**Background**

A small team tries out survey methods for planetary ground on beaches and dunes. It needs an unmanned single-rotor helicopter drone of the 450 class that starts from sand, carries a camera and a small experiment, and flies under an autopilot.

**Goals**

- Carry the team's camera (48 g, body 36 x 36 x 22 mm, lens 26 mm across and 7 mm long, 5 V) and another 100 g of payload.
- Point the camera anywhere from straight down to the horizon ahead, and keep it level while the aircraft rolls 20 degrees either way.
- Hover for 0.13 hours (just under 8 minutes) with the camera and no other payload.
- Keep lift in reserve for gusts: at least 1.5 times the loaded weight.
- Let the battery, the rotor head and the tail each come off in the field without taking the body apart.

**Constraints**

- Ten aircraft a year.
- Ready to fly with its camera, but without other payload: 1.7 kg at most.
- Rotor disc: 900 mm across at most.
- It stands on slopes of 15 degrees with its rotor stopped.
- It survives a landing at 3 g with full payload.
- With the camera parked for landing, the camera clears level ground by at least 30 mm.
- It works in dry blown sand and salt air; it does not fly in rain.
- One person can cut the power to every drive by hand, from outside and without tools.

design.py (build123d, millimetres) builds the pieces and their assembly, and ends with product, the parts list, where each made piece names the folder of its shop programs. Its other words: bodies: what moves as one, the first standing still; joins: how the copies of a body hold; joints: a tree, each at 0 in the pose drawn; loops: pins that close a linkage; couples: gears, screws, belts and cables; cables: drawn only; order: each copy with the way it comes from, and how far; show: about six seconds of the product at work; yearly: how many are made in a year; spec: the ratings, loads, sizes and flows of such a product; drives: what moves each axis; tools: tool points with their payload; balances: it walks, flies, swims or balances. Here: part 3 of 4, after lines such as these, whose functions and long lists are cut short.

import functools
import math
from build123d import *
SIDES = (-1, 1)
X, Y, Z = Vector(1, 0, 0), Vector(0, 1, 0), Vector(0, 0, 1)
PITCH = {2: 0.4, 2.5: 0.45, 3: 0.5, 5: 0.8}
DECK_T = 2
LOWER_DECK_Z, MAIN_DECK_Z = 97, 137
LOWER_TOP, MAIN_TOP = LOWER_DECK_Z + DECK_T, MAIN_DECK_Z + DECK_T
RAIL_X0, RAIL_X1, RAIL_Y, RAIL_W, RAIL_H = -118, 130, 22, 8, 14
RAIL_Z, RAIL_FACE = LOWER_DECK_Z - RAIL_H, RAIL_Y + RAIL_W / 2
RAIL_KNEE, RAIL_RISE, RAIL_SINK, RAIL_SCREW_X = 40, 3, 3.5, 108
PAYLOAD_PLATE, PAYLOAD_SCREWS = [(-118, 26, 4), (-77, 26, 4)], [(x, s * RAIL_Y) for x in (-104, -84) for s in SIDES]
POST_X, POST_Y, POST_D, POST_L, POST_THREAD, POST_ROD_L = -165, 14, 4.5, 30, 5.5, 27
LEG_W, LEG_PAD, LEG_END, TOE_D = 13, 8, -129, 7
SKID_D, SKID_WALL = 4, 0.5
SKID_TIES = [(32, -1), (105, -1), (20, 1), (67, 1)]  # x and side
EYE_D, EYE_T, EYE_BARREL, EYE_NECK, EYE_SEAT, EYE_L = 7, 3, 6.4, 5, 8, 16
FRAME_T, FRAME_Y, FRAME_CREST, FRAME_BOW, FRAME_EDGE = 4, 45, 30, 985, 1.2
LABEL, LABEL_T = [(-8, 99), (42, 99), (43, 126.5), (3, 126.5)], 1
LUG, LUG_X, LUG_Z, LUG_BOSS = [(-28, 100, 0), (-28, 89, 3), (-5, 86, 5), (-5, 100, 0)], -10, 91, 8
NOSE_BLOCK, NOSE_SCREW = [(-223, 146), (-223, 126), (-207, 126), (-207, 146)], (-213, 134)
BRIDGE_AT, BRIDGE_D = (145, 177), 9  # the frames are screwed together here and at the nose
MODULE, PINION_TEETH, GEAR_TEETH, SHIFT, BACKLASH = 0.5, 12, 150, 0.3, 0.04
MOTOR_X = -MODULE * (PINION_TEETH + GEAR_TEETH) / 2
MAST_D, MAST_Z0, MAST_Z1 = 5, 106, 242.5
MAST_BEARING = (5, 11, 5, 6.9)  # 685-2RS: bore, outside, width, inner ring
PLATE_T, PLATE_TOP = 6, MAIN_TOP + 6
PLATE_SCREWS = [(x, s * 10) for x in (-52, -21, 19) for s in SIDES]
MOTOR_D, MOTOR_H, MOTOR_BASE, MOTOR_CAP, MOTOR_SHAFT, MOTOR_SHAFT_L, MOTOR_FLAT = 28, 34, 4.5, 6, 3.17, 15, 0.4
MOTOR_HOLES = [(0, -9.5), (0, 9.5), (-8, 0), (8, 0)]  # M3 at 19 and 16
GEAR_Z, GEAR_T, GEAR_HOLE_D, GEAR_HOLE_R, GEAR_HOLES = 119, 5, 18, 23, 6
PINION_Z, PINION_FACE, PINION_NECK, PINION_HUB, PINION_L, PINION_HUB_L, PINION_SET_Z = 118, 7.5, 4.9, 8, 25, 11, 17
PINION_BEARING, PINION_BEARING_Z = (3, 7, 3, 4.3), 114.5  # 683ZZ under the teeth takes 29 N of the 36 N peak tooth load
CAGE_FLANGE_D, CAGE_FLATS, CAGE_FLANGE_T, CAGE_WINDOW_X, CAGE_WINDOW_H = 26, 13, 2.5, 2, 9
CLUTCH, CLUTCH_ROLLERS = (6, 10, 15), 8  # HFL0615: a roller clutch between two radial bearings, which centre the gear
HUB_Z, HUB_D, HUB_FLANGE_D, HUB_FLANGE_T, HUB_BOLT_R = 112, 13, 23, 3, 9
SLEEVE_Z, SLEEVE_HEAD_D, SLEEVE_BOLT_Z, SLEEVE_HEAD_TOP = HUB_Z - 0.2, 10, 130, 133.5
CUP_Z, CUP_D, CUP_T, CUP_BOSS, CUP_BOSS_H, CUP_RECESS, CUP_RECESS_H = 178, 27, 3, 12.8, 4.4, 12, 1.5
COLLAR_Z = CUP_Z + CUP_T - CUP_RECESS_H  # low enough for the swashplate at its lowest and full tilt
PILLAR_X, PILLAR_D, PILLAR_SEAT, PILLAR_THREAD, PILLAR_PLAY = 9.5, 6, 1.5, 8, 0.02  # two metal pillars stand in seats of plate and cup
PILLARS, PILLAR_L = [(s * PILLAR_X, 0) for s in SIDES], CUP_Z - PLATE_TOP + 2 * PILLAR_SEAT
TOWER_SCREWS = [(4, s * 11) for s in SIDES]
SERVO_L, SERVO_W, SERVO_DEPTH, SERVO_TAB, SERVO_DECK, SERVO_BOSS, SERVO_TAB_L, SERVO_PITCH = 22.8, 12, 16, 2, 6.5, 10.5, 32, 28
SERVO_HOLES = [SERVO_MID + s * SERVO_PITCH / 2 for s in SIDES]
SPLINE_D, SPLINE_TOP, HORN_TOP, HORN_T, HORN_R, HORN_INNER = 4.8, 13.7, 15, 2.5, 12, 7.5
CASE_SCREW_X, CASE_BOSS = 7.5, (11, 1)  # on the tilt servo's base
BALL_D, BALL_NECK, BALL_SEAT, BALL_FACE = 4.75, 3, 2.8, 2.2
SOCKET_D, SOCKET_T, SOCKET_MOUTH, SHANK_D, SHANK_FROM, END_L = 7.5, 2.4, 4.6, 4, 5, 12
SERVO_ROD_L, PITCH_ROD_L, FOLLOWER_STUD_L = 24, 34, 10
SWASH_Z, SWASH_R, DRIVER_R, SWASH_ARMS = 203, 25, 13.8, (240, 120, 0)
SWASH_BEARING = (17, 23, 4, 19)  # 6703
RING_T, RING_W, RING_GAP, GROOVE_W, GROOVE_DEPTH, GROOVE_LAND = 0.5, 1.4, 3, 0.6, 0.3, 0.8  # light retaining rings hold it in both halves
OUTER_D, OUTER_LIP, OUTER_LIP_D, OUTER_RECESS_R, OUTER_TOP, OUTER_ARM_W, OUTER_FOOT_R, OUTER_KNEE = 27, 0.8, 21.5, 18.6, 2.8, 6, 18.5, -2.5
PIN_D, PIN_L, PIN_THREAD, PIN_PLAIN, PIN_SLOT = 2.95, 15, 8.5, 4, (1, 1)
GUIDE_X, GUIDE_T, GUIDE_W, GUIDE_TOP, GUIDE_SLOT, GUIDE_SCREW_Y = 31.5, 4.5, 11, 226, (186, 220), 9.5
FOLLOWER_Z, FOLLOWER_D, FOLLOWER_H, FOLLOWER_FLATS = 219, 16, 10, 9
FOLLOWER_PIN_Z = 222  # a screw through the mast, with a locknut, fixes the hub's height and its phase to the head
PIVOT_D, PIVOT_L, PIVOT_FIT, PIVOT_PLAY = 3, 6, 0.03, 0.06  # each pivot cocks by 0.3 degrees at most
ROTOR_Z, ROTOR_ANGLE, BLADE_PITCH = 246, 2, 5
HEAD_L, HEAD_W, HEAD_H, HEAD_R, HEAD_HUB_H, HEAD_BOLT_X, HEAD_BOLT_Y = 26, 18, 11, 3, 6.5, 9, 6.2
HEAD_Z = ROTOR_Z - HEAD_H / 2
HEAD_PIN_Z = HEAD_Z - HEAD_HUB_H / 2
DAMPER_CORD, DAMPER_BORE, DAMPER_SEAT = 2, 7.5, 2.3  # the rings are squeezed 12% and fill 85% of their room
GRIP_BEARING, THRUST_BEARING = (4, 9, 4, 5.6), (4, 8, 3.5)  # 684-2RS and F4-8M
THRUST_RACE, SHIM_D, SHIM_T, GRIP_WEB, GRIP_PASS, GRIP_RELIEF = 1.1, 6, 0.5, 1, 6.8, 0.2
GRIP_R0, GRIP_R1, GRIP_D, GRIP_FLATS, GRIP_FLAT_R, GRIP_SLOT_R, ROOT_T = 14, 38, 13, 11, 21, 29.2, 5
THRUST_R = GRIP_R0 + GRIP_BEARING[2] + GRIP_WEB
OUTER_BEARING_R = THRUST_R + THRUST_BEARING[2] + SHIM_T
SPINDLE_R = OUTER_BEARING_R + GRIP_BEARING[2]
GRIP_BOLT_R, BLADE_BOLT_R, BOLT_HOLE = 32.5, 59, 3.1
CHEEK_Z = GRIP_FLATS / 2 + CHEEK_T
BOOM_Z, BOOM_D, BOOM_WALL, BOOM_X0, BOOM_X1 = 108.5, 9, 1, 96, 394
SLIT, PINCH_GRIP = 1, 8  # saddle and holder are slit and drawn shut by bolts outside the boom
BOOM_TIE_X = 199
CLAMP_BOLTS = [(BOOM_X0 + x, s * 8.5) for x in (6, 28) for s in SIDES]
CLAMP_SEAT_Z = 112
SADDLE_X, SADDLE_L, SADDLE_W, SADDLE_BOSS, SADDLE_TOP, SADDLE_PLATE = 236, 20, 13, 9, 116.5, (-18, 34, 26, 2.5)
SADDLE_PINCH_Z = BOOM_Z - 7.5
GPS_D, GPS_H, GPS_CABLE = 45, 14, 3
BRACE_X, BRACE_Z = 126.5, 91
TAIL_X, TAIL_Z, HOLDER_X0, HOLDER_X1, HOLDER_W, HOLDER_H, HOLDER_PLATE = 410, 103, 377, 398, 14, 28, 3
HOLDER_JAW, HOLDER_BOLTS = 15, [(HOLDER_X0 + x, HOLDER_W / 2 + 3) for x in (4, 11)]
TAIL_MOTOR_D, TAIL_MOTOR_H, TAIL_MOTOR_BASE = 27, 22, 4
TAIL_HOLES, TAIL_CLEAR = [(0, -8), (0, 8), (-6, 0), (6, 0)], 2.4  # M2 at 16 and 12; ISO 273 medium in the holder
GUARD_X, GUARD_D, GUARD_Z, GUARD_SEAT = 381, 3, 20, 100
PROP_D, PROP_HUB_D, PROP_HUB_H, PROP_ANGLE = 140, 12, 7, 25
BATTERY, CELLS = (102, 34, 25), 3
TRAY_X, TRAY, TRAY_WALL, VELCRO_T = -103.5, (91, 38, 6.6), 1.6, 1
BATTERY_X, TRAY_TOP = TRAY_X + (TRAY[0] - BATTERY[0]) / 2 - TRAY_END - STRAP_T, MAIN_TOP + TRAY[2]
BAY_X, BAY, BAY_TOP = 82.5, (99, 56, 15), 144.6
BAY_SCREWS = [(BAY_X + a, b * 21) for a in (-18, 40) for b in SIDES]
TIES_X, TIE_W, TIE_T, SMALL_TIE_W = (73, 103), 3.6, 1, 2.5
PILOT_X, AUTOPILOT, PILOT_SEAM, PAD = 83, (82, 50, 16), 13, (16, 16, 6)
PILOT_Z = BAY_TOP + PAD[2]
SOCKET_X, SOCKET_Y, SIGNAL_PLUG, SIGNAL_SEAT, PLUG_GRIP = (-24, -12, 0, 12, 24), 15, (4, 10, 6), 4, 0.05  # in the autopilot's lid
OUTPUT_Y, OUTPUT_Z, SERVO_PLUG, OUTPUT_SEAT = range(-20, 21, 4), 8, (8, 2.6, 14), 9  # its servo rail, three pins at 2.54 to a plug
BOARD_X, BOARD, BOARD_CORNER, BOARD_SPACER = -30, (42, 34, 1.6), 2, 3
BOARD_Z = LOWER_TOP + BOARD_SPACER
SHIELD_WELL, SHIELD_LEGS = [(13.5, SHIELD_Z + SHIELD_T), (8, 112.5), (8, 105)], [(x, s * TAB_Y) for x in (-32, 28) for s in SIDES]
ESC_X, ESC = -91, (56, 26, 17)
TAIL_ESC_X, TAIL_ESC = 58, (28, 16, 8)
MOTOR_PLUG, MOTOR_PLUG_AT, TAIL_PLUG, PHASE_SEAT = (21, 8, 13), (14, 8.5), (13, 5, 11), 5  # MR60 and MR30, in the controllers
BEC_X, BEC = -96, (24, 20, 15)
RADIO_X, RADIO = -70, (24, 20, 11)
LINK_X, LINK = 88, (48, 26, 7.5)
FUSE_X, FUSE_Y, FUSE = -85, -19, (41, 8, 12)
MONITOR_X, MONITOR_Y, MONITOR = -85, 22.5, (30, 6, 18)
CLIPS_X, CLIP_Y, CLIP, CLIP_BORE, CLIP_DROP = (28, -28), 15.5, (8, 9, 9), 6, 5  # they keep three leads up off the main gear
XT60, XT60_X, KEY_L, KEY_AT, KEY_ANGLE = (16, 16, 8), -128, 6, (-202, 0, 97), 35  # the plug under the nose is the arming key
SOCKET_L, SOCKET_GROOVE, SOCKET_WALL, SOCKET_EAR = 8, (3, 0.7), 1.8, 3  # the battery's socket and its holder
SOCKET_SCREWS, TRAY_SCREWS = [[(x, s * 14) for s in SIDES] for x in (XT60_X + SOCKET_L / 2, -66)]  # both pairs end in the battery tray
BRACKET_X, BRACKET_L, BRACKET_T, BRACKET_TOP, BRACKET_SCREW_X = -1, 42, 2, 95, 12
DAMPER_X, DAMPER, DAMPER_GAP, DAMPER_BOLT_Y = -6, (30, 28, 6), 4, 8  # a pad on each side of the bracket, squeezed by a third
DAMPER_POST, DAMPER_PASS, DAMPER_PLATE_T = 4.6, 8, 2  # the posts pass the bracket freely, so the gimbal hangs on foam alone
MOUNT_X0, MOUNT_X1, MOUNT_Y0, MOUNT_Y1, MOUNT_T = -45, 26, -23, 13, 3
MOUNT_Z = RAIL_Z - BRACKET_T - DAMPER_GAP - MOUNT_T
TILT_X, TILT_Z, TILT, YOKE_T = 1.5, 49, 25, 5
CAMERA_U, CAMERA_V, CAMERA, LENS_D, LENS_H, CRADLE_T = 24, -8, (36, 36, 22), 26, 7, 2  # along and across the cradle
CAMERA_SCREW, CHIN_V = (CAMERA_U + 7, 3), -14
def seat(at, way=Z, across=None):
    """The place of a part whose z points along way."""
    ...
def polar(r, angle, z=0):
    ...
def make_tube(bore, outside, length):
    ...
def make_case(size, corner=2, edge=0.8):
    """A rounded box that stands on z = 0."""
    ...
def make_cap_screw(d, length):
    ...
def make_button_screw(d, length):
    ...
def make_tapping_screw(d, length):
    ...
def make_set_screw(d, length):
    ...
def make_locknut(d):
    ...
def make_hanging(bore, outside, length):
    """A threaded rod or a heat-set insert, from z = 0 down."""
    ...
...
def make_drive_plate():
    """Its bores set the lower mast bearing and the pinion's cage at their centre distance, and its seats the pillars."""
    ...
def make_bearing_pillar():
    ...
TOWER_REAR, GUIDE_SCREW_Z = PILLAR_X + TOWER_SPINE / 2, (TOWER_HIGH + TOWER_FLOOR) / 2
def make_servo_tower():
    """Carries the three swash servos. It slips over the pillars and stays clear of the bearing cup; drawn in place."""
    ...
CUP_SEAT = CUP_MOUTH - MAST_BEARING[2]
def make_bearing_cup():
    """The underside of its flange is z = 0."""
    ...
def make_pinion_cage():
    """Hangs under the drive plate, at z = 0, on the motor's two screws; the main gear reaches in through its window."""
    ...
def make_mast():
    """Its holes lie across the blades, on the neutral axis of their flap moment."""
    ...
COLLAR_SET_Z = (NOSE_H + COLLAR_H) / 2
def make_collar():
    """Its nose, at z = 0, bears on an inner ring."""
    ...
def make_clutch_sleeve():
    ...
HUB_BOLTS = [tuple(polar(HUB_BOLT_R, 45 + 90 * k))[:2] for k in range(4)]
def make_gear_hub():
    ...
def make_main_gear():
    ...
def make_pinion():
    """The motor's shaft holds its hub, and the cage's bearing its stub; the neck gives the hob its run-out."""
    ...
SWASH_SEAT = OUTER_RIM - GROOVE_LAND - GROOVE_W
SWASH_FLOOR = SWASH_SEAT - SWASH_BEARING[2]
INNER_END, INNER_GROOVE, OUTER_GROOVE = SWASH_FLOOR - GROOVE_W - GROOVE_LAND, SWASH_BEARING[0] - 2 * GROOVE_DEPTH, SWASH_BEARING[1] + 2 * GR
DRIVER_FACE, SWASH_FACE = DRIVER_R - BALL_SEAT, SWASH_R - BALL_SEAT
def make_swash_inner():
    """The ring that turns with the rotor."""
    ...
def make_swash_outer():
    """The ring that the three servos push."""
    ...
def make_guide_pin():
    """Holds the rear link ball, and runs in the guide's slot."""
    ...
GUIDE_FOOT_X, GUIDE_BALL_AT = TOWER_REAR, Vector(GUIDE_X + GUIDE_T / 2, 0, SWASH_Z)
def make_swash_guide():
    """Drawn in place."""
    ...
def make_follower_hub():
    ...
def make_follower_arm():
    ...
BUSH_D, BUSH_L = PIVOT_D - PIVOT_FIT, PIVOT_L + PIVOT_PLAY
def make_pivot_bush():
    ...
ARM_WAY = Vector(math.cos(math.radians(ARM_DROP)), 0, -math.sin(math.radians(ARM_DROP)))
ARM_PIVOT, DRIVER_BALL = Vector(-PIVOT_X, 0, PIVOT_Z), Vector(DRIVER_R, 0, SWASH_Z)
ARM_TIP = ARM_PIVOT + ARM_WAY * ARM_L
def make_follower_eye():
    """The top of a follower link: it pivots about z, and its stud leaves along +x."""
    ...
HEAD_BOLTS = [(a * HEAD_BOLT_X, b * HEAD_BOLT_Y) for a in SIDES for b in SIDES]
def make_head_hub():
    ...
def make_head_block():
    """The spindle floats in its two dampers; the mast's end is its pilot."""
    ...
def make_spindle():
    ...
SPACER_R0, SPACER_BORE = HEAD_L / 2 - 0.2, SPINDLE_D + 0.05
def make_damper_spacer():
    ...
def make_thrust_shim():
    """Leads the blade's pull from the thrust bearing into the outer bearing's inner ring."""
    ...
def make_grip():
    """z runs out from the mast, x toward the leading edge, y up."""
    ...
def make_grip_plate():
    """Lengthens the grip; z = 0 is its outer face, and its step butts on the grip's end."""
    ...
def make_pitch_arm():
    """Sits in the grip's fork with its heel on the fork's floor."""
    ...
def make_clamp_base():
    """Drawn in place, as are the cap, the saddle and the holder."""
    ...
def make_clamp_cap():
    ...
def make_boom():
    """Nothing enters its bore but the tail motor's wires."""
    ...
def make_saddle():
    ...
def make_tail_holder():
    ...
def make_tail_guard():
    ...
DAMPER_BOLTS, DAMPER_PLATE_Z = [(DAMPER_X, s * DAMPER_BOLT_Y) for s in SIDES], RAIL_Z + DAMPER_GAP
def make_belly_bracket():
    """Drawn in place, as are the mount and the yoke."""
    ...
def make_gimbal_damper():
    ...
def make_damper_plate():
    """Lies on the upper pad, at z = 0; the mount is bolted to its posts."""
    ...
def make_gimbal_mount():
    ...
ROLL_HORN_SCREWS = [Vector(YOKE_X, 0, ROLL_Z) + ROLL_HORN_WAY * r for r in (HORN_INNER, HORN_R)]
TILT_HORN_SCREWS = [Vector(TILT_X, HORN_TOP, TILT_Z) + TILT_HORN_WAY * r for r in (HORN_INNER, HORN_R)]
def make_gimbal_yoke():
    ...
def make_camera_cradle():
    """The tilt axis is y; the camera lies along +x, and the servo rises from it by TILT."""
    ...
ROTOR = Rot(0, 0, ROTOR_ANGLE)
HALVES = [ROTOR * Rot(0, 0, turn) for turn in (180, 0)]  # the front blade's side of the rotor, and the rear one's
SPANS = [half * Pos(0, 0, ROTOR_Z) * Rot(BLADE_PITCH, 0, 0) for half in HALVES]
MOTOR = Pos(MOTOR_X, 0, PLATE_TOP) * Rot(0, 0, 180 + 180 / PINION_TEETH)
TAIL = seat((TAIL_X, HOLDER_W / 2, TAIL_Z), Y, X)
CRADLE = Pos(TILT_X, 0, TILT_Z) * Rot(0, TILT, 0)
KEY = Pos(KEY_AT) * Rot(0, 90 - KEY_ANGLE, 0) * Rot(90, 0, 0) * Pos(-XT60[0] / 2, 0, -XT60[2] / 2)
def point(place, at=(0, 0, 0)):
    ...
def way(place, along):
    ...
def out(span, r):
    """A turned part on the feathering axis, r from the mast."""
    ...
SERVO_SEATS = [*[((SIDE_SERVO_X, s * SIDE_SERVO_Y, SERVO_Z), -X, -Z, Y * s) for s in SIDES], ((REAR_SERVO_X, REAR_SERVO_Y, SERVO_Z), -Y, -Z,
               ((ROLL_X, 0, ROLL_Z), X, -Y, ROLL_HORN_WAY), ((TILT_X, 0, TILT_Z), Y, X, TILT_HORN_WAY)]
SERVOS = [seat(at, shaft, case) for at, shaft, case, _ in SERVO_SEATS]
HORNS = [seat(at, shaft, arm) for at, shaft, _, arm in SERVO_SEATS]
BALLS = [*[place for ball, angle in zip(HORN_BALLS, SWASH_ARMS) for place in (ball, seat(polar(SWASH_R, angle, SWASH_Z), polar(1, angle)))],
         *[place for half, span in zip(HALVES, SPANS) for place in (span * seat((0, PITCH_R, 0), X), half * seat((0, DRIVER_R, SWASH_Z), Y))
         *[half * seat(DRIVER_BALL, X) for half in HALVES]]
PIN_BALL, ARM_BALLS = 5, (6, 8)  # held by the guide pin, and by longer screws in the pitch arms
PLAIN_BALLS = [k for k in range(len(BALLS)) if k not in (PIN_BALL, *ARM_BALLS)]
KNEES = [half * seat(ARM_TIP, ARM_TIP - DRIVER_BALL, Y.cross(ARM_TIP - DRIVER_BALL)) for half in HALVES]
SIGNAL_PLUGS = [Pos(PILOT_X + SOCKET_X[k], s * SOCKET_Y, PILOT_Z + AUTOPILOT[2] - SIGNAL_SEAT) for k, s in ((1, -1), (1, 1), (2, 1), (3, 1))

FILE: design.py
SERVO_PLUGS = [seat((PILOT_X + AUTOPILOT[0] / 2 - OUTPUT_SEAT, y, PILOT_Z + OUTPUT_Z), X, Z) for y in OUTPUT_Y]
PHASE_PLUGS = [Pos(ESC_X, 0, LOWER_TOP) * MOTOR_SOCKET, Pos(TAIL_ESC_X, 0, LOWER_TOP) * TAIL_SOCKET]


def link_end(ball, other):
    along, axis = (point(other) - point(ball)).normalized(), way(ball, Z)
    return seat(point(ball), axis - along * axis.dot(along), along)


def link_rod(a, b, length):
    along = (point(a) - point(b)).normalized()
    return seat((point(a) + point(b)) / 2 + along * (length / 2), along)


def brace_side(v, s):
    return Vector(v.X, -s * v.Y, v.Z)


if __name__ == "__main__":
    m2x6, m2x8, m2x12, m2x20, short_tapper = make_cap_screw(2, 6), make_cap_screw(2, 8), make_cap_screw(2, 12), make_cap_screw(2, 20), make_tapping_screw(2.2, 6.5)
    m2_nut, m3_nut, set_screw = make_locknut(2), make_locknut(3), make_set_screw(2.5, 3)
    leg, skid, skid_eye, brace, brace_eye, standoff, nose_post = make_leg(), make_skid(), make_skid_eye(), make_brace(), make_brace_eye(), make_standoff(), make_nose_post()
    label, foam_pad, tie, insert, post_rod, board_spacer = make_label_plate(), make_foam_pad(), make_tie(), make_hanging(3, 4, 6), make_hanging(0, 2,
            POST_ROD_L), make_tube(2.2, 4.5, BOARD_SPACER)
    mast_inner, mast_outer, grip_inner, grip_outer, collar = make_inner_ring(MAST_BEARING), make_outer_ring(MAST_BEARING), make_inner_ring(GRIP_BEARING), make_outer_ring(GRIP_BEARING), make_collar()
    servo, servo_shaft, horn, ball, end = make_servo(), make_servo_shaft(), make_horn(), make_link_ball(), make_link_end()
    servo_rod, pitch_rod, follower_arm, follower_eye, bush = make_hanging(0, 2, SERVO_ROD_L), make_hanging(0, 2,
            PITCH_ROD_L), make_follower_arm(), make_follower_eye(), make_pivot_bush()
    damper, spacer, shim, washer = make_damper(), make_damper_spacer(), make_thrust_shim(), make_tube(2.7, 6, 0.5)
    thrust_cage = make_tube(THRUST_BEARING[0] + 0.2, THRUST_BEARING[1], THRUST_BEARING[2] - THRUST_RACE)  # the housing's washer with the balls
    thrust_race = make_tube(THRUST_BEARING[0], THRUST_BEARING[1] - 0.2, THRUST_RACE)  # the shaft's washer
    pillar, gimbal_damper, clip, skid_tie = make_bearing_pillar(), make_gimbal_damper(), make_clip(), make_small_tie(SKID_D)
    grip, grip_plate, pitch_arm, blade = make_grip(), make_grip_plate(), make_pitch_arm(), make_blade()
    mast_bearings = (MAIN_TOP, CUP_Z + CUP_SEAT)
    collars = (ROTOR * Pos(0, 0, COLLAR_Z) * Rot(0, 0, -90), ROTOR * Pos(0, 0, SLEEVE_Z) * Rot(180, 0, 0))
    pivots = [half * place for half in HALVES for place in (seat(ARM_PIVOT - Y * (FOLLOWER_FLATS / 2), -Y), seat(ARM_TIP - Y * (BUSH_L / 2), Y))]
    swash, hanging = Pos(0, 0, SWASH_Z), Rot(180, 0, 0)
    assembly = Compound(children=[
        Pos(0, 0, LOWER_DECK_Z) * make_lower_deck(),  # Lower deck-1
        Pos(0, 0, MAIN_DECK_Z) * make_main_deck(),  # Main deck-1
        Pos() * make_left_rail(),  # Left rail-1
        Pos() * make_right_rail(),  # Right rail-1
        *[seat((LUG_X, s * RAIL_FACE, LUG_Z), Y * s) * insert for s in SIDES],  # Rail insert
        *[Pos(RAIL_SCREW_X, s * RAIL_Y, LOWER_TOP) * make_tapping_screw(2.9, 9.5) for s in SIDES],  # Rail screw
        *[Pos(x, y, LOWER_TOP) * standoff for x, y in STANDOFFS],  # Standoff
        *[seat((x, y, RAIL_Z + rail_sink(x)), -Z) * make_cap_screw(3, 20) for x, y in STANDOFFS],  # Rail bolt
        *[Pos(x, y, MAIN_TOP) * make_button_screw(3, 8) for x, y in STANDOFFS],  # Deck screw
        *[seat(on_leg(a, b, 0), Z, leg_way(a, b)) * leg for a, b in LEG_CORNERS],  # Leg
        *[Pos(x, y, LOWER_TOP) * make_cap_screw(2, 14) for x, y in LEG_SCREWS],  # Leg screw
        *[seat((x, y, LOWER_DECK_Z - LEG_PAD), -Z) * m2_nut for x, y in LEG_SCREWS],  # Leg nut
        *[seat(skid_end(-1, b), X) * skid for b in SIDES],  # Skid
        *[seat(skid_eye_at(a, b), toe_axis(a, b), -leg_way(a, b)) * skid_eye for a, b in LEG_CORNERS],  # Skid eye
        *[seat(on_leg(a, b, 0, TOE_D / 2) - toe_axis(a, b) * (LEG_W / 2), -toe_axis(a, b)) * m2x20 for a, b in LEG_CORNERS],  # Toe bolt
        *[seat(skid_eye_at(a, b) + toe_axis(a, b) * (EYE_T / 2), toe_axis(a, b), Z) * m2_nut for a, b in LEG_CORNERS],  # Toe nut
        *[seat((x, skid_end(1, s).Y, TOE_D / 2), X, -Z) * skid_tie for x, s in SKID_TIES],  # Skid tie
        *[Pos(POST_X, s * POST_Y, MAIN_DECK_Z - POST_L) * nose_post for s in SIDES],  # Nose post
        *[Pos(POST_X, s * POST_Y, MAIN_TOP) * m2x6 for s in SIDES],  # Post screw
        *[Pos(POST_X, s * POST_Y, MAIN_DECK_Z - POST_L + 5) * post_rod for s in SIDES],  # Post rod
        Pos() * make_left_frame(),  # Left frame-1
        Pos() * make_right_frame(),  # Right frame-1
        *[seat((0, s * (FRAME_Y + 0.3) + LABEL_T * (s > 0), 0), -Y, X) * label for s in SIDES],  # Label plate
        *[seat((LUG_X, s * (FRAME_Y - 1.7), LUG_Z), Y * s) * make_button_screw(3, 25) for s in SIDES],  # Frame bolt
        *[seat((x, y, LOWER_DECK_Z), -Z) * short_tapper for x, y in TABS],  # Tab screw
        *[seat((x, 3, z), Y) * make_tapping_screw(2.2, 9.5) for x, z in (NOSE_SCREW, BRIDGE_AT)],  # Bridge screw

        Pos(0, 0, MAIN_TOP) * make_drive_plate(),  # Drive plate-1
        *[seat((x, y, MAIN_DECK_Z), -Z) * make_button_screw(3, 8) for x, y in PLATE_SCREWS],  # Plate screw
        *[Pos(x, y, PLATE_TOP - PILLAR_SEAT) * pillar for x, y in PILLARS],  # Bearing pillar
        *[seat((x, y, MAIN_TOP), -Z) * make_button_screw(3, 10) for x, y in PILLARS],  # Pillar screw
        Pos() * make_servo_tower(),  # Servo tower-1
        *[seat((x, y, PLATE_TOP), -Z) * make_hanging(3, 4, 4) for x, y in TOWER_SCREWS],  # Tower insert
        *[seat((x, y, MAIN_DECK_Z), -Z) * make_button_screw(3, 12) for x, y in TOWER_SCREWS],  # Tower bolt
        Pos(0, 0, CUP_Z) * make_bearing_cup(),  # Bearing cup-1
        *[Pos(x, y, CUP_Z + CUP_T) * make_button_screw(3, 8) for x, y in PILLARS],  # Cup screw
        *[Pos(0, 0, z) * mast_outer for z in mast_bearings],  # Mast bearing outer
        *[Pos(0, 0, z) * mast_inner for z in mast_bearings],  # Mast bearing inner
        Pos(MOTOR_X, 0, PLATE_TOP) * make_stator(MOTOR_D, MOTOR_H - MOTOR_CAP, MOTOR_BASE, MOTOR_SHAFT, MOTOR_HOLES, 3),  # Main motor stator-1
        MOTOR * make_main_rotor(),  # Main motor rotor-1
        MOTOR * make_motor_cap(),  # Main motor cap-1
        Pos(MOTOR_X, 0, MAIN_TOP) * make_pinion_cage(),  # Pinion cage-1
        Pos(MOTOR_X, 0, PINION_BEARING_Z) * make_outer_ring(PINION_BEARING),  # Pinion bearing outer-1
        Pos(MOTOR_X, 0, PINION_BEARING_Z) * make_inner_ring(PINION_BEARING),  # Pinion bearing inner-1
        *[seat((MOTOR_X + x, y, MAIN_TOP - CAGE_FLANGE_T), -Z) * make_button_screw(3, 12) for x, y in MOTOR_HOLES[:2]],  # Motor screw

        MOTOR * Pos(0, 0, PINION_Z - PLATE_TOP) * make_pinion(),  # Pinion-1
        MOTOR * seat((MOTOR_SHAFT / 2 - MOTOR_FLAT + 3, 0, PINION_Z + PINION_SET_Z - PLATE_TOP), X) * set_screw,  # Pinion set screw-1
        ROTOR * Pos(0, 0, MAST_Z0) * make_mast(),  # Mast-1
        *[place * collar for place in collars],  # Collar
        *[place * seat((MAST_D / 2 + 3, 0, COLLAR_SET_Z), X) * set_screw for place in collars],  # Collar set screw
        ROTOR * Pos(0, 0, SLEEVE_Z) * make_clutch_sleeve(),  # Clutch sleeve-1
        ROTOR * seat((0, -SLEEVE_HEAD_D / 2, SLEEVE_BOLT_Z), -Y) * make_cap_screw(2, 14),  # Sleeve bolt-1
        ROTOR * seat((0, SLEEVE_HEAD_D / 2, SLEEVE_BOLT_Z), Y) * m2_nut,  # Sleeve nut-1
        Pos(0, 0, HUB_Z) * make_tube(CLUTCH_ROLLERS + 0.06, *CLUTCH[1:]),  # Clutch-1
        Pos(0, 0, HUB_Z) * make_tube(CLUTCH[0], CLUTCH_ROLLERS, CLUTCH[2]),  # Clutch rollers-1
        Pos(0, 0, HUB_Z) * make_gear_hub(),  # Gear hub-1
        Pos(0, 0, GEAR_Z) * make_main_gear(),  # Main gear-1
        *[Pos(x, y, GEAR_Z + GEAR_T) * m2x8 for x, y in HUB_BOLTS],  # Gear screw

        *[place * servo for place in SERVOS[:4]],  # Servo
        SERVOS[4] * make_tilt_servo(),  # Tilt servo-1
        SERVOS[4] * Pos(CASE_SCREW_X, 0, -SERVO_DEPTH) * hanging * short_tapper,  # Case screw-1
        *[place * servo_shaft for place in HORNS],  # Servo shaft
        *[place * horn for place in HORNS],  # Horn
        *[place * Pos(0, 0, HORN_TOP) * m2x6 for place in HORNS],  # Horn screw
        *[place * Pos(x, 0, SERVO_TAB) * short_tapper for place in SERVOS[:3] for x in SERVO_HOLES],  # Servo screw
        *[place * Pos(x, 0, 0) * hanging * short_tapper for place in SERVOS[3:] for x in SERVO_HOLES],  # Gimbal servo screw
        swash * make_swash_ball(),  # Swash ball-1
        swash * make_swash_race(),  # Swash race-1
        ROTOR * swash * make_swash_inner(),  # Swash inner ring-1
        Pos(0, 0, SWASH_Z + SWASH_FLOOR) * make_inner_ring(SWASH_BEARING),  # Swash bearing inner-1
        Pos(0, 0, SWASH_Z + SWASH_FLOOR) * make_outer_ring(SWASH_BEARING),  # Swash bearing outer-1
        swash * make_swash_outer(),  # Swash outer ring-1
        Pos(0, 0, SWASH_Z + SWASH_SEAT) * make_retaining_ring(OUTER_GROOVE - 2 * RING_W),  # Bore ring-1
        Pos(0, 0, SWASH_Z + SWASH_FLOOR - RING_T) * make_retaining_ring(INNER_GROOVE),  # Spigot ring-1
        BALLS[PIN_BALL] * Pos(0, 0, BALL_FACE) * make_guide_pin(),  # Guide pin-1
        seat(GUIDE_BALL_AT, X) * make_guide_ball(),  # Guide ball-1
        Pos() * make_swash_guide(),  # Swash guide-1
        *[seat((GUIDE_FOOT_X + 2, s * GUIDE_SCREW_Y, GUIDE_SCREW_Z), X) * short_tapper for s in SIDES],  # Guide screw
        *[place * ball for place in BALLS],  # Link ball
        *[link_end(place, other) * end for place, other in zip(BALLS, [BALLS[k ^ 1] for k in range(10)] + KNEES)],  # Link end
        *[BALLS[k] * Pos(0, 0, BALL_FACE) * m2x8 for k in PLAIN_BALLS],  # Link screw
        *[BALLS[k] * Pos(0, 0, BALL_FACE) * make_cap_screw(2, 10) for k in ARM_BALLS],  # Arm screw
        *[link_rod(BALLS[k], BALLS[k + 1], SERVO_ROD_L) * servo_rod for k in (0, 2, 4)],  # Servo rod
        *[link_rod(BALLS[k], BALLS[k + 1], PITCH_ROD_L) * pitch_rod for k in (6, 8)],  # Pitch rod
        ROTOR * Pos(0, 0, FOLLOWER_Z) * make_follower_hub(),  # Follower hub-1
        ROTOR * seat((0, -FOLLOWER_FLATS / 2, FOLLOWER_PIN_Z), -Y) * m2x12,  # Follower screw-1
        ROTOR * seat((0, FOLLOWER_FLATS / 2, FOLLOWER_PIN_Z), Y) * m2_nut,  # Follower nut-1
        *[half * seat(ARM_PIVOT - Y * (FOLLOWER_FLATS / 2 + PIVOT_PLAY / 2 + PIVOT_L), Y, ARM_WAY) * follower_arm for half in HALVES],  # Follower arm
        *[knee * seat(-Y * (PIVOT_L / 2), Y, -Z) * follower_eye for knee in KNEES],  # Follower eye
        *[knee * Pos(0, 0, -PIVOT_D / 2 - 0.8) * make_hanging(0, 2, FOLLOWER_STUD_L) for knee in KNEES],  # Follower stud
        *[place * bush for place in pivots],  # Pivot bush
        *[place * Pos(0, 0, BUSH_L) * m2x12 for place in pivots],  # Pivot screw

        ROTOR * Pos(0, 0, HEAD_Z - HEAD_HUB_H) * make_head_hub(),  # Head hub-1
        ROTOR * Pos(0, 0, HEAD_Z) * make_head_block(),  # Head block-1
        *[ROTOR * Pos(x, y, HEAD_Z + HEAD_H) * make_cap_screw(2, 22) for x, y in HEAD_BOLTS],  # Head bolt
        *[ROTOR * seat((x, y, HEAD_Z - HEAD_HUB_H), -Z) * m2_nut for x, y in HEAD_BOLTS],  # Head nut
        ROTOR * seat((0, -HEAD_W / 2, HEAD_PIN_Z), -Y) * make_cap_screw(2, 22),  # Mast bolt-1
        ROTOR * seat((0, HEAD_W / 2, HEAD_PIN_Z), Y) * m2_nut,  # Mast nut-1
        out(SPANS[0], -SPINDLE_R) * make_spindle(),  # Spindle-1
        *[out(span, HEAD_L / 2 - DAMPER_SEAT + DAMPER_CORD / 2) * damper for span in SPANS],  # Damper
        *[out(span, SPACER_R0) * spacer for span in SPANS],  # Damper spacer
        *[out(span, 0) * grip for span in SPANS],  # Grip
        *[out(span, r) * grip_outer for span in SPANS for r in (GRIP_R0, OUTER_BEARING_R)],  # Grip bearing outer
        *[out(span, r) * grip_inner for span in SPANS for r in (GRIP_R0, OUTER_BEARING_R)],  # Grip bearing inner
        *[out(span, OUTER_BEARING_R - SHIM_T) * shim for span in SPANS],  # Thrust shim
        *[out(span, THRUST_R) * thrust_cage for span in SPANS],  # Thrust cage
        *[out(span, OUTER_BEARING_R - SHIM_T - THRUST_RACE) * thrust_race for span in SPANS],  # Thrust race
        *[out(span, SPINDLE_R) * washer for span in SPANS],  # Spindle washer
        *[out(span, SPINDLE_R + 0.5) * make_button_screw(2.5, 6) for span in SPANS],  # Spindle screw
        *[span * Pos(0, 0, -ROOT_T / 2) * pitch_arm for span in SPANS],  # Pitch arm
        *[span * seat((0, 0, s * CHEEK_Z), Z * -s, X) * grip_plate for span in SPANS for s in SIDES],  # Grip plate
        *[span * Pos(r, 0, CHEEK_Z) * make_button_screw(3, 20) for span in SPANS for r in (GRIP_BOLT_R, BLADE_BOLT_R)],  # Blade bolt
        *[span * seat((r, 0, -CHEEK_Z), -Z) * m3_nut for span in SPANS for r in (GRIP_BOLT_R, BLADE_BOLT_R)],  # Blade nut
        *[span * Pos(BLADE_BOLT_R, 0, 0) * blade for span in SPANS],  # Blade

        Pos() * make_clamp_base(),  # Clamp base-1
        Pos() * make_clamp_cap(),  # Clamp cap-1
        *[Pos(x, y, CLAMP_SEAT_Z) * make_cap_screw(3, 20) for x, y in CLAMP_BOLTS],  # Clamp bolt
        *[seat((x, y, LOWER_DECK_Z), -Z) * m3_nut for x, y in CLAMP_BOLTS],  # Clamp nut
        seat((BOOM_X0, 0, BOOM_Z), X, -Z) * make_boom(),  # Boom-1
        seat((BOOM_X0, 0, BOOM_Z), X) * make_grommet(),  # Boom grommet-1
        seat((BOOM_TIE_X, 0, BOOM_Z), X, -Y) * make_small_tie(BOOM_D, GPS_CABLE),  # Boom tie-1
        Pos() * make_saddle(),  # Saddle-1
        Pos(SADDLE_X, 0, SADDLE_TOP) * make_gps(),  # Satellite receiver-1
        *[seat(brace_side(BRACE_FOOT + BRACE_RUN * BRACE_NECK + BRACE_SPAN.normalized() * EYE_SEAT, s), brace_side(BRACE_SPAN, s)) * brace for s in SIDES],  # Brace
        *[seat(brace_side(at, s), Y * (-s * e), BRACE_RUN * e) * brace_eye for s in SIDES for at, e in ((BRACE_FOOT, 1), (BRACE_HEAD, -1))],  # Brace eye
        *[seat((BRACE_X, s * (RAIL_FACE + EYE_T), BRACE_Z), Y * s) * make_tapping_screw(2.2, 9.5) for s in SIDES],  # Brace screw
        *[seat((SADDLE_X, s * SADDLE_BOSS, BOOM_Z), Y * s) * make_hanging(2, 3, 3) for s in SIDES],  # Saddle insert
        *[seat((SADDLE_X, s * (SADDLE_BOSS + EYE_T), BOOM_Z), Y * s) * m2x6 for s in SIDES],  # Saddle screw
        seat((SADDLE_X, -PINCH_GRIP / 2, SADDLE_PINCH_Z), -Y) * m2x12,  # Saddle bolt-1
        seat((SADDLE_X, PINCH_GRIP / 2, SADDLE_PINCH_Z), Y, X) * m2_nut,  # Saddle nut-1
        Pos() * make_tail_holder(),  # Tail holder-1
        *[Pos(x, y, BOOM_Z + PINCH_GRIP / 2) * m2x12 for x, y in HOLDER_BOLTS],  # Holder bolt
        *[seat((x, y, BOOM_Z - PINCH_GRIP / 2), -Z, X) * m2_nut for x, y in HOLDER_BOLTS],  # Holder nut
        Pos(GUARD_X, 0, GUARD_Z) * make_tail_guard(),  # Tail guard-1
        TAIL * make_stator(TAIL_MOTOR_D, TAIL_MOTOR_H - 4, TAIL_MOTOR_BASE, 3, TAIL_HOLES, 2),  # Tail motor stator-1
        TAIL * make_tail_rotor(),  # Tail motor rotor-1
        *[TAIL * Pos(x, y, -HOLDER_PLATE) * hanging * m2x6 for x, y in TAIL_HOLES],  # Tail motor screw
        TAIL * Pos(0, 0, TAIL_MOTOR_H) * Rot(0, 0, 90 + PROP_ANGLE) * make_propeller(),  # Propeller-1
        TAIL * Pos(0, 0, TAIL_MOTOR_H + PROP_HUB_H) * make_locknut(5),  # Propeller nut-1

        Pos(TRAY_X, 0, TRAY_TOP) * make_battery_tray(),  # Battery tray-1
        *[seat((x, y, MAIN_DECK_Z), -Z) * short_tapper for x, y in TRAY_SCREWS + BAY_SCREWS],  # Tray screw
        Pos(TRAY_X, 0, TRAY_TOP) * make_case((TRAY[0] - 6, BATTERY[1] - 5, VELCRO_T), 2, 0),  # Battery pad-1
        Pos(BATTERY_X, 0, TRAY_TOP + VELCRO_T) * make_battery(),  # Battery-1
        Pos(TRAY_X, 0, TRAY_TOP) * make_battery_strap(),  # Battery strap-1
        Pos(BAY_X, 0, BAY_TOP) * make_avionics_tray(),  # Avionics tray-1
        *[Pos(x, 0, BAY_TOP) * tie for x in TIES_X],  # Cable tie
        *[Pos(PILOT_X + a * (AUTOPILOT[0] - PAD[0] - 2) / 2, b * (AUTOPILOT[1] - PAD[1] - 2) / 2, BAY_TOP) * foam_pad for a in SIDES for b in SIDES],  # Foam pad
        Pos(PILOT_X, 0, PILOT_Z) * make_autopilot(),  # Autopilot-1
        *[place * make_plug(SIGNAL_PLUG) for place in SIGNAL_PLUGS],  # Signal plug
        *[place * make_plug(SERVO_PLUG) for place in SERVO_PLUGS],  # Servo plug
        Pos(BOARD_X, 0, BOARD_Z) * make_power_board(),  # Power board-1
        *[Pos(x, y, LOWER_TOP) * board_spacer for x, y in BOARD_SCREWS],  # Board spacer
        *[Pos(x, y, BOARD_Z + BOARD[2]) * make_cap_screw(2, 10) for x, y in BOARD_SCREWS],  # Board screw
        *[seat((x, y, LOWER_DECK_Z), -Z) * m2_nut for x, y in BOARD_SCREWS],  # Board nut
        Pos() * make_wire_shield(),  # Wire shield-1
        *[seat((x, y, LOWER_DECK_Z), -Z) * short_tapper for x, y in SHIELD_LEGS],  # Shield screw
        Pos(ESC_X, 0, LOWER_TOP) * make_controller(),  # Main controller-1
        Pos(TAIL_ESC_X, 0, LOWER_TOP) * make_tail_controller(),  # Tail controller-1
        PHASE_PLUGS[0] * make_plug(MOTOR_PLUG),  # Motor plug-1
        PHASE_PLUGS[1] * make_plug(TAIL_PLUG),  # Tail plug-1
        Pos(BEC_X, 0, MAIN_DECK_Z) * hanging * make_case(BEC, 3, 2.5),  # Servo regulator-1
        Pos(RADIO_X, 0, MAIN_DECK_Z) * hanging * make_case(RADIO),  # Radio receiver-1
        Pos(LINK_X, 0, MAIN_DECK_Z) * hanging * make_case(LINK),  # Telemetry radio-1
        Pos(FUSE_X, FUSE_Y, LOWER_TOP) * make_case(FUSE, 2, 1.5),  # Fuse-1
        Pos(MONITOR_X, MONITOR_Y, MAIN_TOP) * make_case(MONITOR, 1.5),  # Cell monitor-1
        *[Pos(x, s * CLIP_Y, MAIN_DECK_Z) * hanging * clip for x in CLIPS_X for s in SIDES],  # Cable clip
        Pos(XT60_X, 0, MAIN_DECK_Z - XT60[2]) * make_battery_socket(),  # Battery socket-1
        Pos(XT60_X + SOCKET_L / 2, 0, MAIN_DECK_Z) * make_socket_holder(),  # Socket holder-1
        *[seat((x, y, MAIN_DECK_Z - SOCKET_EAR), -Z) * make_tapping_screw(2.2, 9.5) for x, y in SOCKET_SCREWS],  # Socket screw
        Pos(XT60_X - XT60[0], 0, MAIN_DECK_Z - XT60[2]) * make_xt60(XT60[0]),  # Battery plug-1
        KEY * make_xt60(XT60[0] - KEY_L / 2),  # Arming socket-1
        KEY * Pos(XT60[0] - KEY_L / 2, 0, 0) * make_xt60(KEY_L),  # Arming key-1

        Pos() * make_belly_bracket(),  # Belly bracket-1
        *[seat((BRACKET_SCREW_X, s * RAIL_Y, RAIL_Z - BRACKET_T), -Z) * make_tapping_screw(2.9, 9.5) for s in SIDES],  # Bracket screw
        Pos(0, 0, RAIL_Z - DECK_T) * make_payload_plate(),  # Payload plate-1
        *[seat((x, y, RAIL_Z - DECK_T), -Z) * make_tapping_screw(2.9, 9.5) for x, y in PAYLOAD_SCREWS],  # Payload screw
        *[Pos(DAMPER_X, 0, z + (DAMPER_GAP - DAMPER[2]) / 2) * gimbal_damper for z in (MOUNT_Z + MOUNT_T, RAIL_Z)],  # Gimbal damper
        Pos(DAMPER_X, 0, DAMPER_PLATE_Z) * make_damper_plate(),  # Damper plate-1
        Pos() * make_gimbal_mount(),  # Gimbal mount-1
        *[seat((x, y, MOUNT_Z), -Z) * m2x20 for x, y in DAMPER_BOLTS],  # Mount bolt
        *[Pos(x, y, DAMPER_PLATE_Z + DAMPER_PLATE_T) * m2_nut for x, y in DAMPER_BOLTS],  # Mount nut
        Pos() * make_gimbal_yoke(),  # Gimbal yoke-1
        *[seat(at + axis * YOKE_T, axis) * m2x8 for screws, axis in ((ROLL_HORN_SCREWS, X), (TILT_HORN_SCREWS, Y)) for at in screws],  # Yoke screw
        CRADLE * make_camera_cradle(),  # Camera cradle-1
        CRADLE * make_camera(),  # Camera-1
        *[CRADLE * seat((CAMERA_SCREW[0], s * (CAMERA[1] / 2 + 0.1 + CRADLE_T), CAMERA_SCREW[1]), Y * s) * m2x6 for s in SIDES],  # Camera screw
    ])


# ---------------------------------------------------------------- product

def copies(name, *numbers):
    return [f"{name}-{n}" for n in numbers]


def ones(*names):
    return [f"{name}-1" for name in names]


def upto(name, count):
    return copies(name, *range(1, count + 1))


def made(material, finish, **more):
    return {"material": material, "finish": finish, **more}


def unit(name, finish, grams, material=None, **more):
    return {"bought": name, "finish": finish, "grams": grams, **({"material": material} if material else {}), **more}


def thread(d, start, end, male=False):
    return {"male": male, "d": d, "pitch": PITCH[d], "from": list(start), "to": list(end)}


ALU, SHAFT, STEEL = "aluminium 6061-T6", "alloy steel 42CrMo4", "stainless steel"
WHITE, BLACK, GREY, DARK = "#e9e8e2 plastic", "#17181b plastic", "#6b6f78 plastic", "#23262c plastic"
BLUE, SOOTY = "#2f5fae anodised", "black anodised"
MADE = {
    "Lower deck": made("phenolic laminate", BLACK), "Main deck": made("phenolic laminate", BLACK), "Payload plate": made("phenolic laminate", BLACK),
    "Left rail": made("PA12", GREY), "Right rail": made("PA12", GREY), "Leg": made("PA12", WHITE),
    "Standoff": made(ALU, "aluminium"), "Nose post": made(ALU, "aluminium"),
    "Skid": made(ALU, SOOTY), "Skid eye": made("PA12", WHITE),
    "Left frame": made("PA12", DARK), "Right frame": made("PA12", DARK), "Label plate": made("ABS", WHITE),
    "Drive plate": made(ALU, "aluminium"), "Servo tower": made("PA12", WHITE), "Bearing cup": made(ALU, "aluminium"),
    "Pinion": made("steel C45", "blackened steel"), "Mast": made(SHAFT, "steel"), "Collar": made(ALU, "aluminium"),
    "Clutch sleeve": made("bearing steel 100Cr6", "blackened steel"), "Gear hub": made(ALU, "aluminium"), "Main gear": made("acetal (POM)", WHITE),
    "Swash inner ring": made(ALU, "aluminium"), "Swash guide": made("PA12", WHITE),
    "Swash outer ring": made(ALU, "aluminium", threads=[thread(2, polar(SWASH_FACE, angle), polar(OUTER_RECESS_R, angle)) for angle in SWASH_ARMS]),
    "Guide pin": made("stainless steel 303", STEEL, threads=[thread(2, (0, 0, -PIN_THREAD), (0, 0, -PIN_PLAIN), True)]),
    "Follower hub": made(ALU, BLUE), "Follower arm": made(ALU, BLUE), "Follower eye": made(ALU, SOOTY), "Pivot bush": made("brass C360", "brass"),
    "Head hub": made(ALU, "aluminium"), "Head block": made(ALU, "aluminium"), "Spindle": made(SHAFT, "steel"),
    "Damper spacer": made("brass C360", "brass"), "Thrust shim": made("brass C260", "brass"),
    "Grip": made("aluminium 7075-T6", "aluminium"), "Grip plate": made("aluminium 7075-T6", "aluminium"), "Pitch arm": made(ALU, SOOTY),
    "Clamp base": made("PETG", GREY), "Clamp cap": made("PETG", GREY), "Boom": made(ALU, "aluminium"), "Saddle": made("PA12", WHITE),
    "Brace": made(ALU, "aluminium"), "Brace eye": made("PA12", GREY), "Tail holder": made("PA12", WHITE), "Tail guard": made("stainless spring steel 301", STEEL),
    "Battery tray": made("PA12", GREY), "Avionics tray": made("PETG", WHITE), "Foam pad": made("foam", "black rubber"), "Power board": made("FR4", "#1d5c34 plastic"),
    "Belly bracket": made("PETG", WHITE), "Gimbal damper": made("foam", "black rubber"), "Gimbal mount": made("PA12", WHITE), "Gimbal yoke": made("PA12", WHITE),
    "Camera cradle": made("PA12", BLACK), "Damper plate": made("PETG", WHITE),
    "Pinion cage": made(ALU, SOOTY), "Bearing pillar": made(ALU, "aluminium"), "Wire shield": made("PA12", DARK), "Socket holder": made("PA12", DARK),
}
STANDARD = {
    "ISO4762 M2x6": ["Post screw", "Horn screw", "Tail motor screw", "Camera screw", "Saddle screw"], "ISO4762 M2x8": ["Gear screw", "Link screw", "Yoke screw"],
    "ISO4762 M2x10": ["Board screw", "Arm screw"], "ISO4762 M2x12": ["Pivot screw", "Saddle bolt", "Holder bolt", "Follower screw"],
    "ISO4762 M2x14": ["Sleeve bolt", "Leg screw"], "ISO4762 M2x20": ["Toe bolt", "Mount bolt"], "ISO4762 M2x22": ["Mast bolt", "Head bolt"],
    "ISO4762 M3x20": ["Rail bolt", "Clamp bolt"],
    "ISO7380 M2.5x6": ["Spindle screw"], "ISO7380 M3x8": ["Deck screw", "Plate screw", "Cup screw"], "ISO7380 M3x10": ["Pillar screw"],
    "ISO7380 M3x12": ["Motor screw", "Tower bolt"], "ISO7380 M3x20": ["Blade bolt"], "ISO7380 M3x25": ["Frame bolt"],
    "TAPPING 2.2x6.5": ["Tab screw", "Servo screw", "Gimbal servo screw", "Guide screw", "Tray screw", "Shield screw"],
    "TAPPING 2.2x9.5": ["Bridge screw", "Brace screw", "Socket screw"], "TAPPING 2.9x9.5": ["Rail screw", "Bracket screw", "Payload screw"],
    "ISO4026 M2.5x3": ["Pinion set screw", "Collar set screw"],
    "ISO10511 M2": ["Leg nut", "Toe nut", "Sleeve nut", "Follower nut", "Head nut", "Mast nut", "Saddle nut", "Holder nut", "Board nut", "Mount nut"],
    "ISO10511 M3": ["Blade nut", "Clamp nut"], "ISO7040 M5": ["Propeller nut"],
    "ISO7089 M2.5": ["Spindle washer"], "INSERT M2x3": ["Saddle insert"], "INSERT M3x4": ["Tower insert"], "INSERT M3x6": ["Rail insert"], "ORING 4x2": ["Damper"],
    "BEARING 683": ["Pinion bearing outer", "Pinion bearing inner"], "BEARING 684": ["Grip bearing outer", "Grip bearing inner"],
    "BEARING 685": ["Mast bearing outer", "Mast bearing inner"],
    f"ROD M2x{POST_ROD_L}": ["Post rod"], f"ROD M2x{SERVO_ROD_L}": ["Servo rod"], f"ROD M2x{PITCH_ROD_L}": ["Pitch rod"], f"ROD M2x{FOLLOWER_STUD_L}": ["Follower stud"],
}
MAIN_MOTOR = "brushless outrunner motor 28 x 34, 3400 rpm/V, 11.1 V 40 A 450 W"
TAIL_MOTOR = "brushless outrunner motor 27 x 22, 1900 rpm/V, 11.1 V 12 A 130 W"
SERVO = "digital micro servo 23 x 12, metal gears 250:1, 5 V 0.8 A, 0.3 N m"
BALL_LINK = "ball link M2 with hollow 4.75 ball"
FREEWHEEL = "one-way roller clutch with bearings HFL0615, 6 x 10 x 15, 1.76 N m"
SWIVEL = "polymer spherical bearing igubal EGLM-05, 5 E10 x 14 x 6"
BOUGHT = {
    "Main motor stator": unit(MAIN_MOTOR, "black paint", 44, threads=[thread(3, (x, y, 0), (x, y, MOTOR_BASE)) for x, y in MOTOR_HOLES]),
    "Main motor rotor": unit(MAIN_MOTOR, "brass", 28), "Main motor cap": unit(MAIN_MOTOR, "black paint", 6),
    "Tail motor stator": unit(TAIL_MOTOR, "dark grey paint", 15, threads=[thread(2, (x, y, 0), (x, y, TAIL_MOTOR_BASE)) for x, y in TAIL_HOLES]),
    "Tail motor rotor": unit(TAIL_MOTOR, "aluminium", 11, threads=[thread(5, (0, 0, TAIL_MOTOR_H + PROP_HUB_H + 7), (0, 0, TAIL_MOTOR_H + 4), True)]),
    "Servo": unit(SERVO, "#24438f plastic", 12), "Tilt servo": unit(SERVO, "#1f1c2e plastic", 11.8), "Case screw": unit(SERVO, "zinc steel", 0.2),
    "Servo shaft": unit(SERVO, "brass", 1.4, threads=[thread(2, (0, 0, SPLINE_TOP), (0, 0, SPLINE_TOP - 6))]),
    "Horn": unit("aluminium servo horn, 4.8 spline", "dark grey paint", 0.6, ALU,
                 threads=[thread(2, (x, 0, HORN_TOP), (x, 0, HORN_TOP - HORN_T)) for x in (HORN_INNER, HORN_R)]),
    "Link ball": unit(BALL_LINK, "steel", 0.3, "stainless steel 303"),
    "Link end": unit(BALL_LINK, BLACK, 0.2, "acetal (POM)", threads=[thread(2, (END_L, 0, 0), (SHANK_FROM, 0, 0))]),
    "Guide ball": unit("hollow pivot ball 5.8, bore 3", "steel", 0.4, "stainless steel 303"),
    "Clutch": unit(FREEWHEEL, "steel", 2.4), "Clutch rollers": unit(FREEWHEEL, "steel", 1.6),
    "Swash ball": unit(SWIVEL, "#e3d9a8 plastic", 0.4), "Swash race": unit(SWIVEL, BLACK, 0.5),
    "Swash bearing inner": unit("ball bearing 6703-2RS, 17 x 23 x 4", "steel", 1.5), "Swash bearing outer": unit("ball bearing 6703-2RS, 17 x 23 x 4", "steel", 2.5),
    "Bore ring": unit("light single-turn retaining ring for a bore of 23", "steel", 0.4, "spring steel", flexible=True),
    "Spigot ring": unit("light single-turn retaining ring for a shaft of 17", "steel", 0.3, "spring steel", flexible=True),
    "Thrust cage": unit("thrust ball bearing F4-8M, 4 x 8 x 3.5", "steel", 0.5), "Thrust race": unit("thrust ball bearing F4-8M, 4 x 8 x 3.5", "steel", 0.3),
    "Blade": unit("carbon rotor blade 340 x 33, 3 mm hole, 5 mm root", "#33353b plastic", 27),
    "Propeller": unit("nylon propeller 5.5 x 3.5, 5 mm bore", "#e6e2cf plastic", 4, "PA6"),
    "Battery": unit("lithium-polymer battery pack 3S 11.1 V 2300 mAh 45C with balance lead", "#b9c2d2 paint", 182),
    "Fuse": unit("inline fuse MIDI 32 V 60 A, sleeved, with 4 mm bullet plugs", BLACK, 7),
    "Cell monitor": unit("lithium cell monitor 3S with thermistor, low-voltage and heat alarm", BLACK, 6),
    "Battery pad": unit("self-adhesive hook-and-loop tape", BLACK, 2),
    "Battery strap": unit("hook-and-loop strap 10 x 300", BLACK, 2, "PA6", flexible=True),
    "Autopilot": unit("autopilot with damped inertial sensors, 8 outputs in two supply banks, 5 V 0.5 A", BLACK, 38),
    "Satellite receiver": unit("satellite receiver with compass, 5 V 0.06 A", BLACK, 30),
    "Main controller": unit("brushless speed controller with governor, 11.1 V 50 A", "#1b2233 plastic", 52),
    "Tail controller": unit("brushless speed controller, 11.1 V 20 A", BLACK, 12),
    "Servo regulator": unit("switching regulator with two separate outputs, 5 V 3 A each", "#28457f plastic", 18),
    "Radio receiver": unit("2.4 GHz radio receiver, 8 channels, 5 V 0.1 A", BLACK, 10),
    "Telemetry radio": unit("telemetry radio, 5 V 0.1 A", BLACK, 14),
    "Camera": unit("HD camera, 5 V 0.6 A", BLACK, 48, threads=[thread(2, (CAMERA_SCREW[0], s * CAMERA[1] / 2, CAMERA_SCREW[1]),
            (CAMERA_SCREW[0], s * (CAMERA[1] / 2 - 5), CAMERA_SCREW[1])) for s in SIDES]),
    "Battery socket": unit("XT60 connector pair, 60 A", "#c98f3c plastic", 3), "Battery plug": unit("XT60 connector pair, 60 A", "#c98f3c plastic", 4),

    "Arming socket": unit("XT60 arming switch with loop key, 60 A", "#d48a3a plastic", 4), "Arming key": unit("XT60 arming switch with loop key, 60 A", "#d48a3a plastic", 3),
    "Cable tie": unit("cable tie 3.6 x 200", BLACK, 0.8, "PA6", flexible=True),
    **{name: unit("cable tie 2.5 x 100", BLACK, 0.15, "PA6", flexible=True) for name in ("Boom tie", "Skid tie")},
    "Motor plug": unit("keyed three-pole plug MR60, 60 A", BLACK, 3.5), "Tail plug": unit("keyed three-pole plug MR30, 15 A", BLACK, 1),
    "Signal plug": unit("keyed signal plug, 6 pins at 1.25", BLACK, 0.2, "PA6"), "Servo plug": unit("keyed servo plug, 3 pins at 2.54", BLACK, 0.4, "PA6"),
    "Cable clip": unit("self-adhesive cable clip 6", BLACK, 0.4, "PA6"), "Boom grommet": unit("sleeve grommet 7 x 5", "black rubber", 0.1, "rubber"),
    "Board spacer": unit("nylon spacer 2.2 x 4.5 x 3", WHITE, 0.05, "PA6"),
}
PIECES = {
    **{name: {"folder": name.lower().replace(" ", "_"), **piece} for name, piece in MADE.items()},
    **{name: {"bought": size} for size, names in STANDARD.items() for name in names},
    **BOUGHT,
}

ENDS, STATIONS = ("front", "rear"), ("left", "right", "rear")
BALL_SCREWS = {PIN_BALL + 1: "Guide pin-1", **{k + 1: f"{name}-{n}" for name, held in (("Link screw", PLAIN_BALLS), ("Arm screw", ARM_BALLS)) for n, k in enumerate(held, 1)}}


def balls(*numbers):
    return copies("Link ball", *numbers) + [BALL_SCREWS[n] for n in numbers]


def servo_output(n):
    return [f"{name}-{n}" for name in ("Servo shaft", "Horn", "Horn screw")]


def pair(name, n):
    return copies(name, 2 * n - 1, 2 * n)


BODIES = {
    "frame": ones("Lower deck"),
    "rotor": ones("Mast", "Clutch sleeve", "Sleeve bolt", "Sleeve nut", "Clutch rollers", "Follower hub", "Follower screw", "Follower nut", "Head hub", "Head block", "Mast bolt", "Mast nut", "Spindle")
    + [c for name in ("Mast bearing inner", "Collar", "Collar set screw", "Damper", "Damper spacer", "Thrust race", "Thrust shim", "Spindle washer", "Spindle screw") for c in upto(name, 2)]
    + [c for name in ("Head bolt", "Head nut", "Grip bearing inner") for c in upto(name, 4)] + copies("Pivot bush", 1, 3) + copies("Pivot screw", 1, 3),
    "main gear": ones("Clutch", "Gear hub", "Main gear") + upto("Gear screw", 4),
    "main motor": ones("Main motor rotor", "Main motor cap", "Pinion", "Pinion set screw", "Pinion bearing inner"),
    "swash ball": ones("Swash ball"),
    "swash inner": ones("Swash race", "Swash inner ring", "Swash bearing inner", "Spigot ring") + balls(8, 10, 11, 12),
    "swash outer": ones("Swash bearing outer", "Swash outer ring", "Bore ring") + balls(2, 4, 6),
    "guide ball": ones("Guide ball"),
    "tail rotor": ones("Tail motor rotor", "Propeller", "Propeller nut"),
    "yoke": ones("Gimbal yoke") + servo_output(4) + servo_output(5) + upto("Yoke screw", 4),
    "camera": ones("Camera cradle", "Camera", "Tilt servo", "Case screw") + copies("Gimbal servo screw", 3, 4) + upto("Camera screw", 2),
}
JOINTS = [
    {"name": "rotor", "type": "hinge", "on": "frame", "moves": "main gear", "at": [0, 0, MAIN_TOP + 2], "axis": Z},
    # The clutch locks when the gear turns counter-clockwise, seen from above; when the motor stops, the rotor runs on.
    {"name": "freewheel", "type": "hinge", "on": "main gear", "moves": "rotor", "at": [0, 0, HUB_Z + CLUTCH[2] / 2], "axis": Z, "holds_by": ones("Clutch", "Clutch rollers")},
    {"name": "main motor", "type": "hinge", "on": "frame", "moves": "main motor", "at": [MOTOR_X, 0, PLATE_TOP + 2], "axis": Z},
    {"name": "tail rotor", "type": "hinge", "on": "frame", "moves": "tail rotor", "at": point(TAIL, (0, 0, 2)), "axis": Y},
    {"name": "camera roll", "type": "hinge", "on": "frame", "moves": "yoke", "at": point(SERVOS[3], (0, 0, SERVO_DECK)), "axis": X, "range": [-25, 25]},
    # The range in the air. Near the ground, and when the radio link or the battery fails, the autopilot parks the camera level, 34 above the feet.
    {"name": "camera tilt", "type": "hinge", "on": "yoke", "moves": "camera", "at": point(SERVOS[4], (0, 0, SERVO_DECK)), "axis": Y, "range": [-TILT, 90 - TILT]},
    # The autopilot keeps the tilt within 13 degrees and each servo within 40; everywhere inside these limits the swashplate and its links run free.
    {"name": "collective", "type": "slide", "on": "rotor", "moves": "swash ball", "at": [0, 0, SWASH_Z], "axis": Z, "range": [-5, 5]},
    {"name": "cyclic", "type": "ball", "on": "swash ball", "moves": "swash inner", "at": [0, 0, SWASH_Z], "axis": Z, "range": [-13, 13]},
    {"name": "swash bearing", "type": "hinge", "on": "swash inner", "moves": "swash outer", "at": [0, 0, SWASH_Z], "axis": Z},
    {"name": "guide ball", "type": "slide", "on": "swash outer", "moves": "guide ball", "at": GUIDE_BALL_AT, "axis": X, "range": [-0.1, 1.3]},
]
LOOPS = [{"between": ["frame", "guide ball"], "type": "slot", "at": GUIDE_BALL_AT, "axis": X, "along": Z}]
for n, name in enumerate(STATIONS, 1):
    horn_ball, swash_ball = BALLS[2 * n - 2], BALLS[2 * n - 1]
    BODIES[f"{name} horn"] = servo_output(n) + balls(2 * n - 1)
    BODIES[f"{name} servo link"] = pair("Link end", n) + copies("Servo rod", n)
    lifts = Vector(SERVO_SEATS[n - 1][3]).cross(Z)
    JOINTS += [{"name": f"{name} servo", "type": "hinge", "on": "frame", "moves": f"{name} horn", "at": point(SERVOS[n - 1], (0, 0, SERVO_DECK)), "axis": lifts,
                "range": [-40, 40]},
               {"name": f"{name} servo link", "type": "ball", "on": f"{name} horn", "moves": f"{name} servo link", "at": point(horn_ball),
                "axis": (point(swash_ball) - point(horn_ball)).normalized()}]
    LOOPS.append({"between": [f"{name} servo link", "swash outer"], "type": "ball", "at": point(swash_ball)})
for n, (name, half, span) in enumerate(zip(ENDS, HALVES, SPANS), 1):
    arm_ball, swash_ball = BALLS[2 * n + 4], BALLS[2 * n + 5]
    BODIES[f"{name} grip"] = [c for piece in ("Grip", "Thrust cage", "Pitch arm") for c in copies(piece, n)] + [c for piece in ("Grip bearing outer",
            "Grip plate", "Blade bolt", "Blade nut") for c in pair(piece, n)] + balls(2 * n + 5)
    BODIES[f"{name} blade"] = copies("Blade", n)
    BODIES[f"{name} pitch link"] = pair("Link end", n + 3) + copies("Pitch rod", n)
    BODIES[f"{name} follower arm"] = copies("Follower arm", n) + copies("Pivot bush", 2 * n) + copies("Pivot screw", 2 * n)
    BODIES[f"{name} follower link"] = copies("Follower eye", n) + copies("Follower stud", n) + copies("Link end", 10 + n)
    JOINTS += [{"name": f"{name} feathering", "type": "hinge", "on": "rotor", "moves": f"{name} grip", "at": point(span, (OUTER_BEARING_R, 0, 0)),
                "axis": way(span, X), "range": [-12 - BLADE_PITCH, 22 - BLADE_PITCH]},
               {"name": f"{name} blade fold", "type": "hinge", "on": f"{name} grip", "moves": f"{name} blade", "at": point(span, (BLADE_BOLT_R, 0, 0)),
                "axis": way(span, Z), "range": [-128, 128], "holds_by": [f"Blade-{n}", f"Grip plate-{2 * n}"]},
               {"name": f"{name} pitch link", "type": "ball", "on": f"{name} grip", "moves": f"{name} pitch link", "at": point(arm_ball),
                "axis": (point(swash_ball) - point(arm_ball)).normalized()},
               {"name": f"{name} follower", "type": "hinge", "on": "rotor", "moves": f"{name} follower arm",
                "at": point(half, ARM_PIVOT - Y * (FOLLOWER_FLATS + PIVOT_L) / 2), "axis": way(half, Y), "range": [-30, 30]},
               {"name": f"{name} follower knee", "type": "hinge", "on": f"{name} follower arm", "moves": f"{name} follower link", "at": point(half, ARM_TIP),
                "axis": way(half, Y), "range": [-45, 45]}]
    LOOPS += [{"between": [f"{name} pitch link", "swash inner"], "type": "ball", "at": point(swash_ball)},
              {"between": [f"{name} follower link", "swash inner"], "type": "ball", "at": point(half, DRIVER_BALL)}]

RATIO = GEAR_TEETH / PINION_TEETH
SERVO_RATING = {"rated": 0.15, "peak": 0.3, "speed": 700}
# Hover at 2300 rpm takes 5.7 degrees of pitch and 0.44 N m, which the tail holds with 1.1 N and 9 W; 11 degrees lift 33 N with 1.1 N m, 2.7 N and 37 W.
DRIVES = [
    {"joint": "rotor", "by": ones("Main motor stator", "Main motor rotor"), "rated": 0.8, "peak": 1.25, "speed": 2300 * 6},  # 2.8 mN m/A x 25 or 40 A x 12.5 x 0.9
    {"joint": "tail rotor", "by": ones("Tail motor stator", "Tail motor rotor"), "rated": 0.035, "peak": 0.06, "speed": 18000 * 6},  # 5 mN m/A x 7 or 12 A
    *[{"joint": f"{name} servo", "by": [f"Servo-{n}", f"Servo shaft-{n}"], **SERVO_RATING} for n, name in enumerate(STATIONS, 1)],
    {"joint": "camera roll", "by": ["Servo-4", "Servo shaft-4"], **SERVO_RATING},
    {"joint": "camera tilt", "by": ["Tilt servo-1", "Servo shaft-5"], **SERVO_RATING},
]

PLUGS = upto("Signal plug", len(SIGNAL_PLUGS)) + upto("Servo plug", len(SERVO_PLUGS))
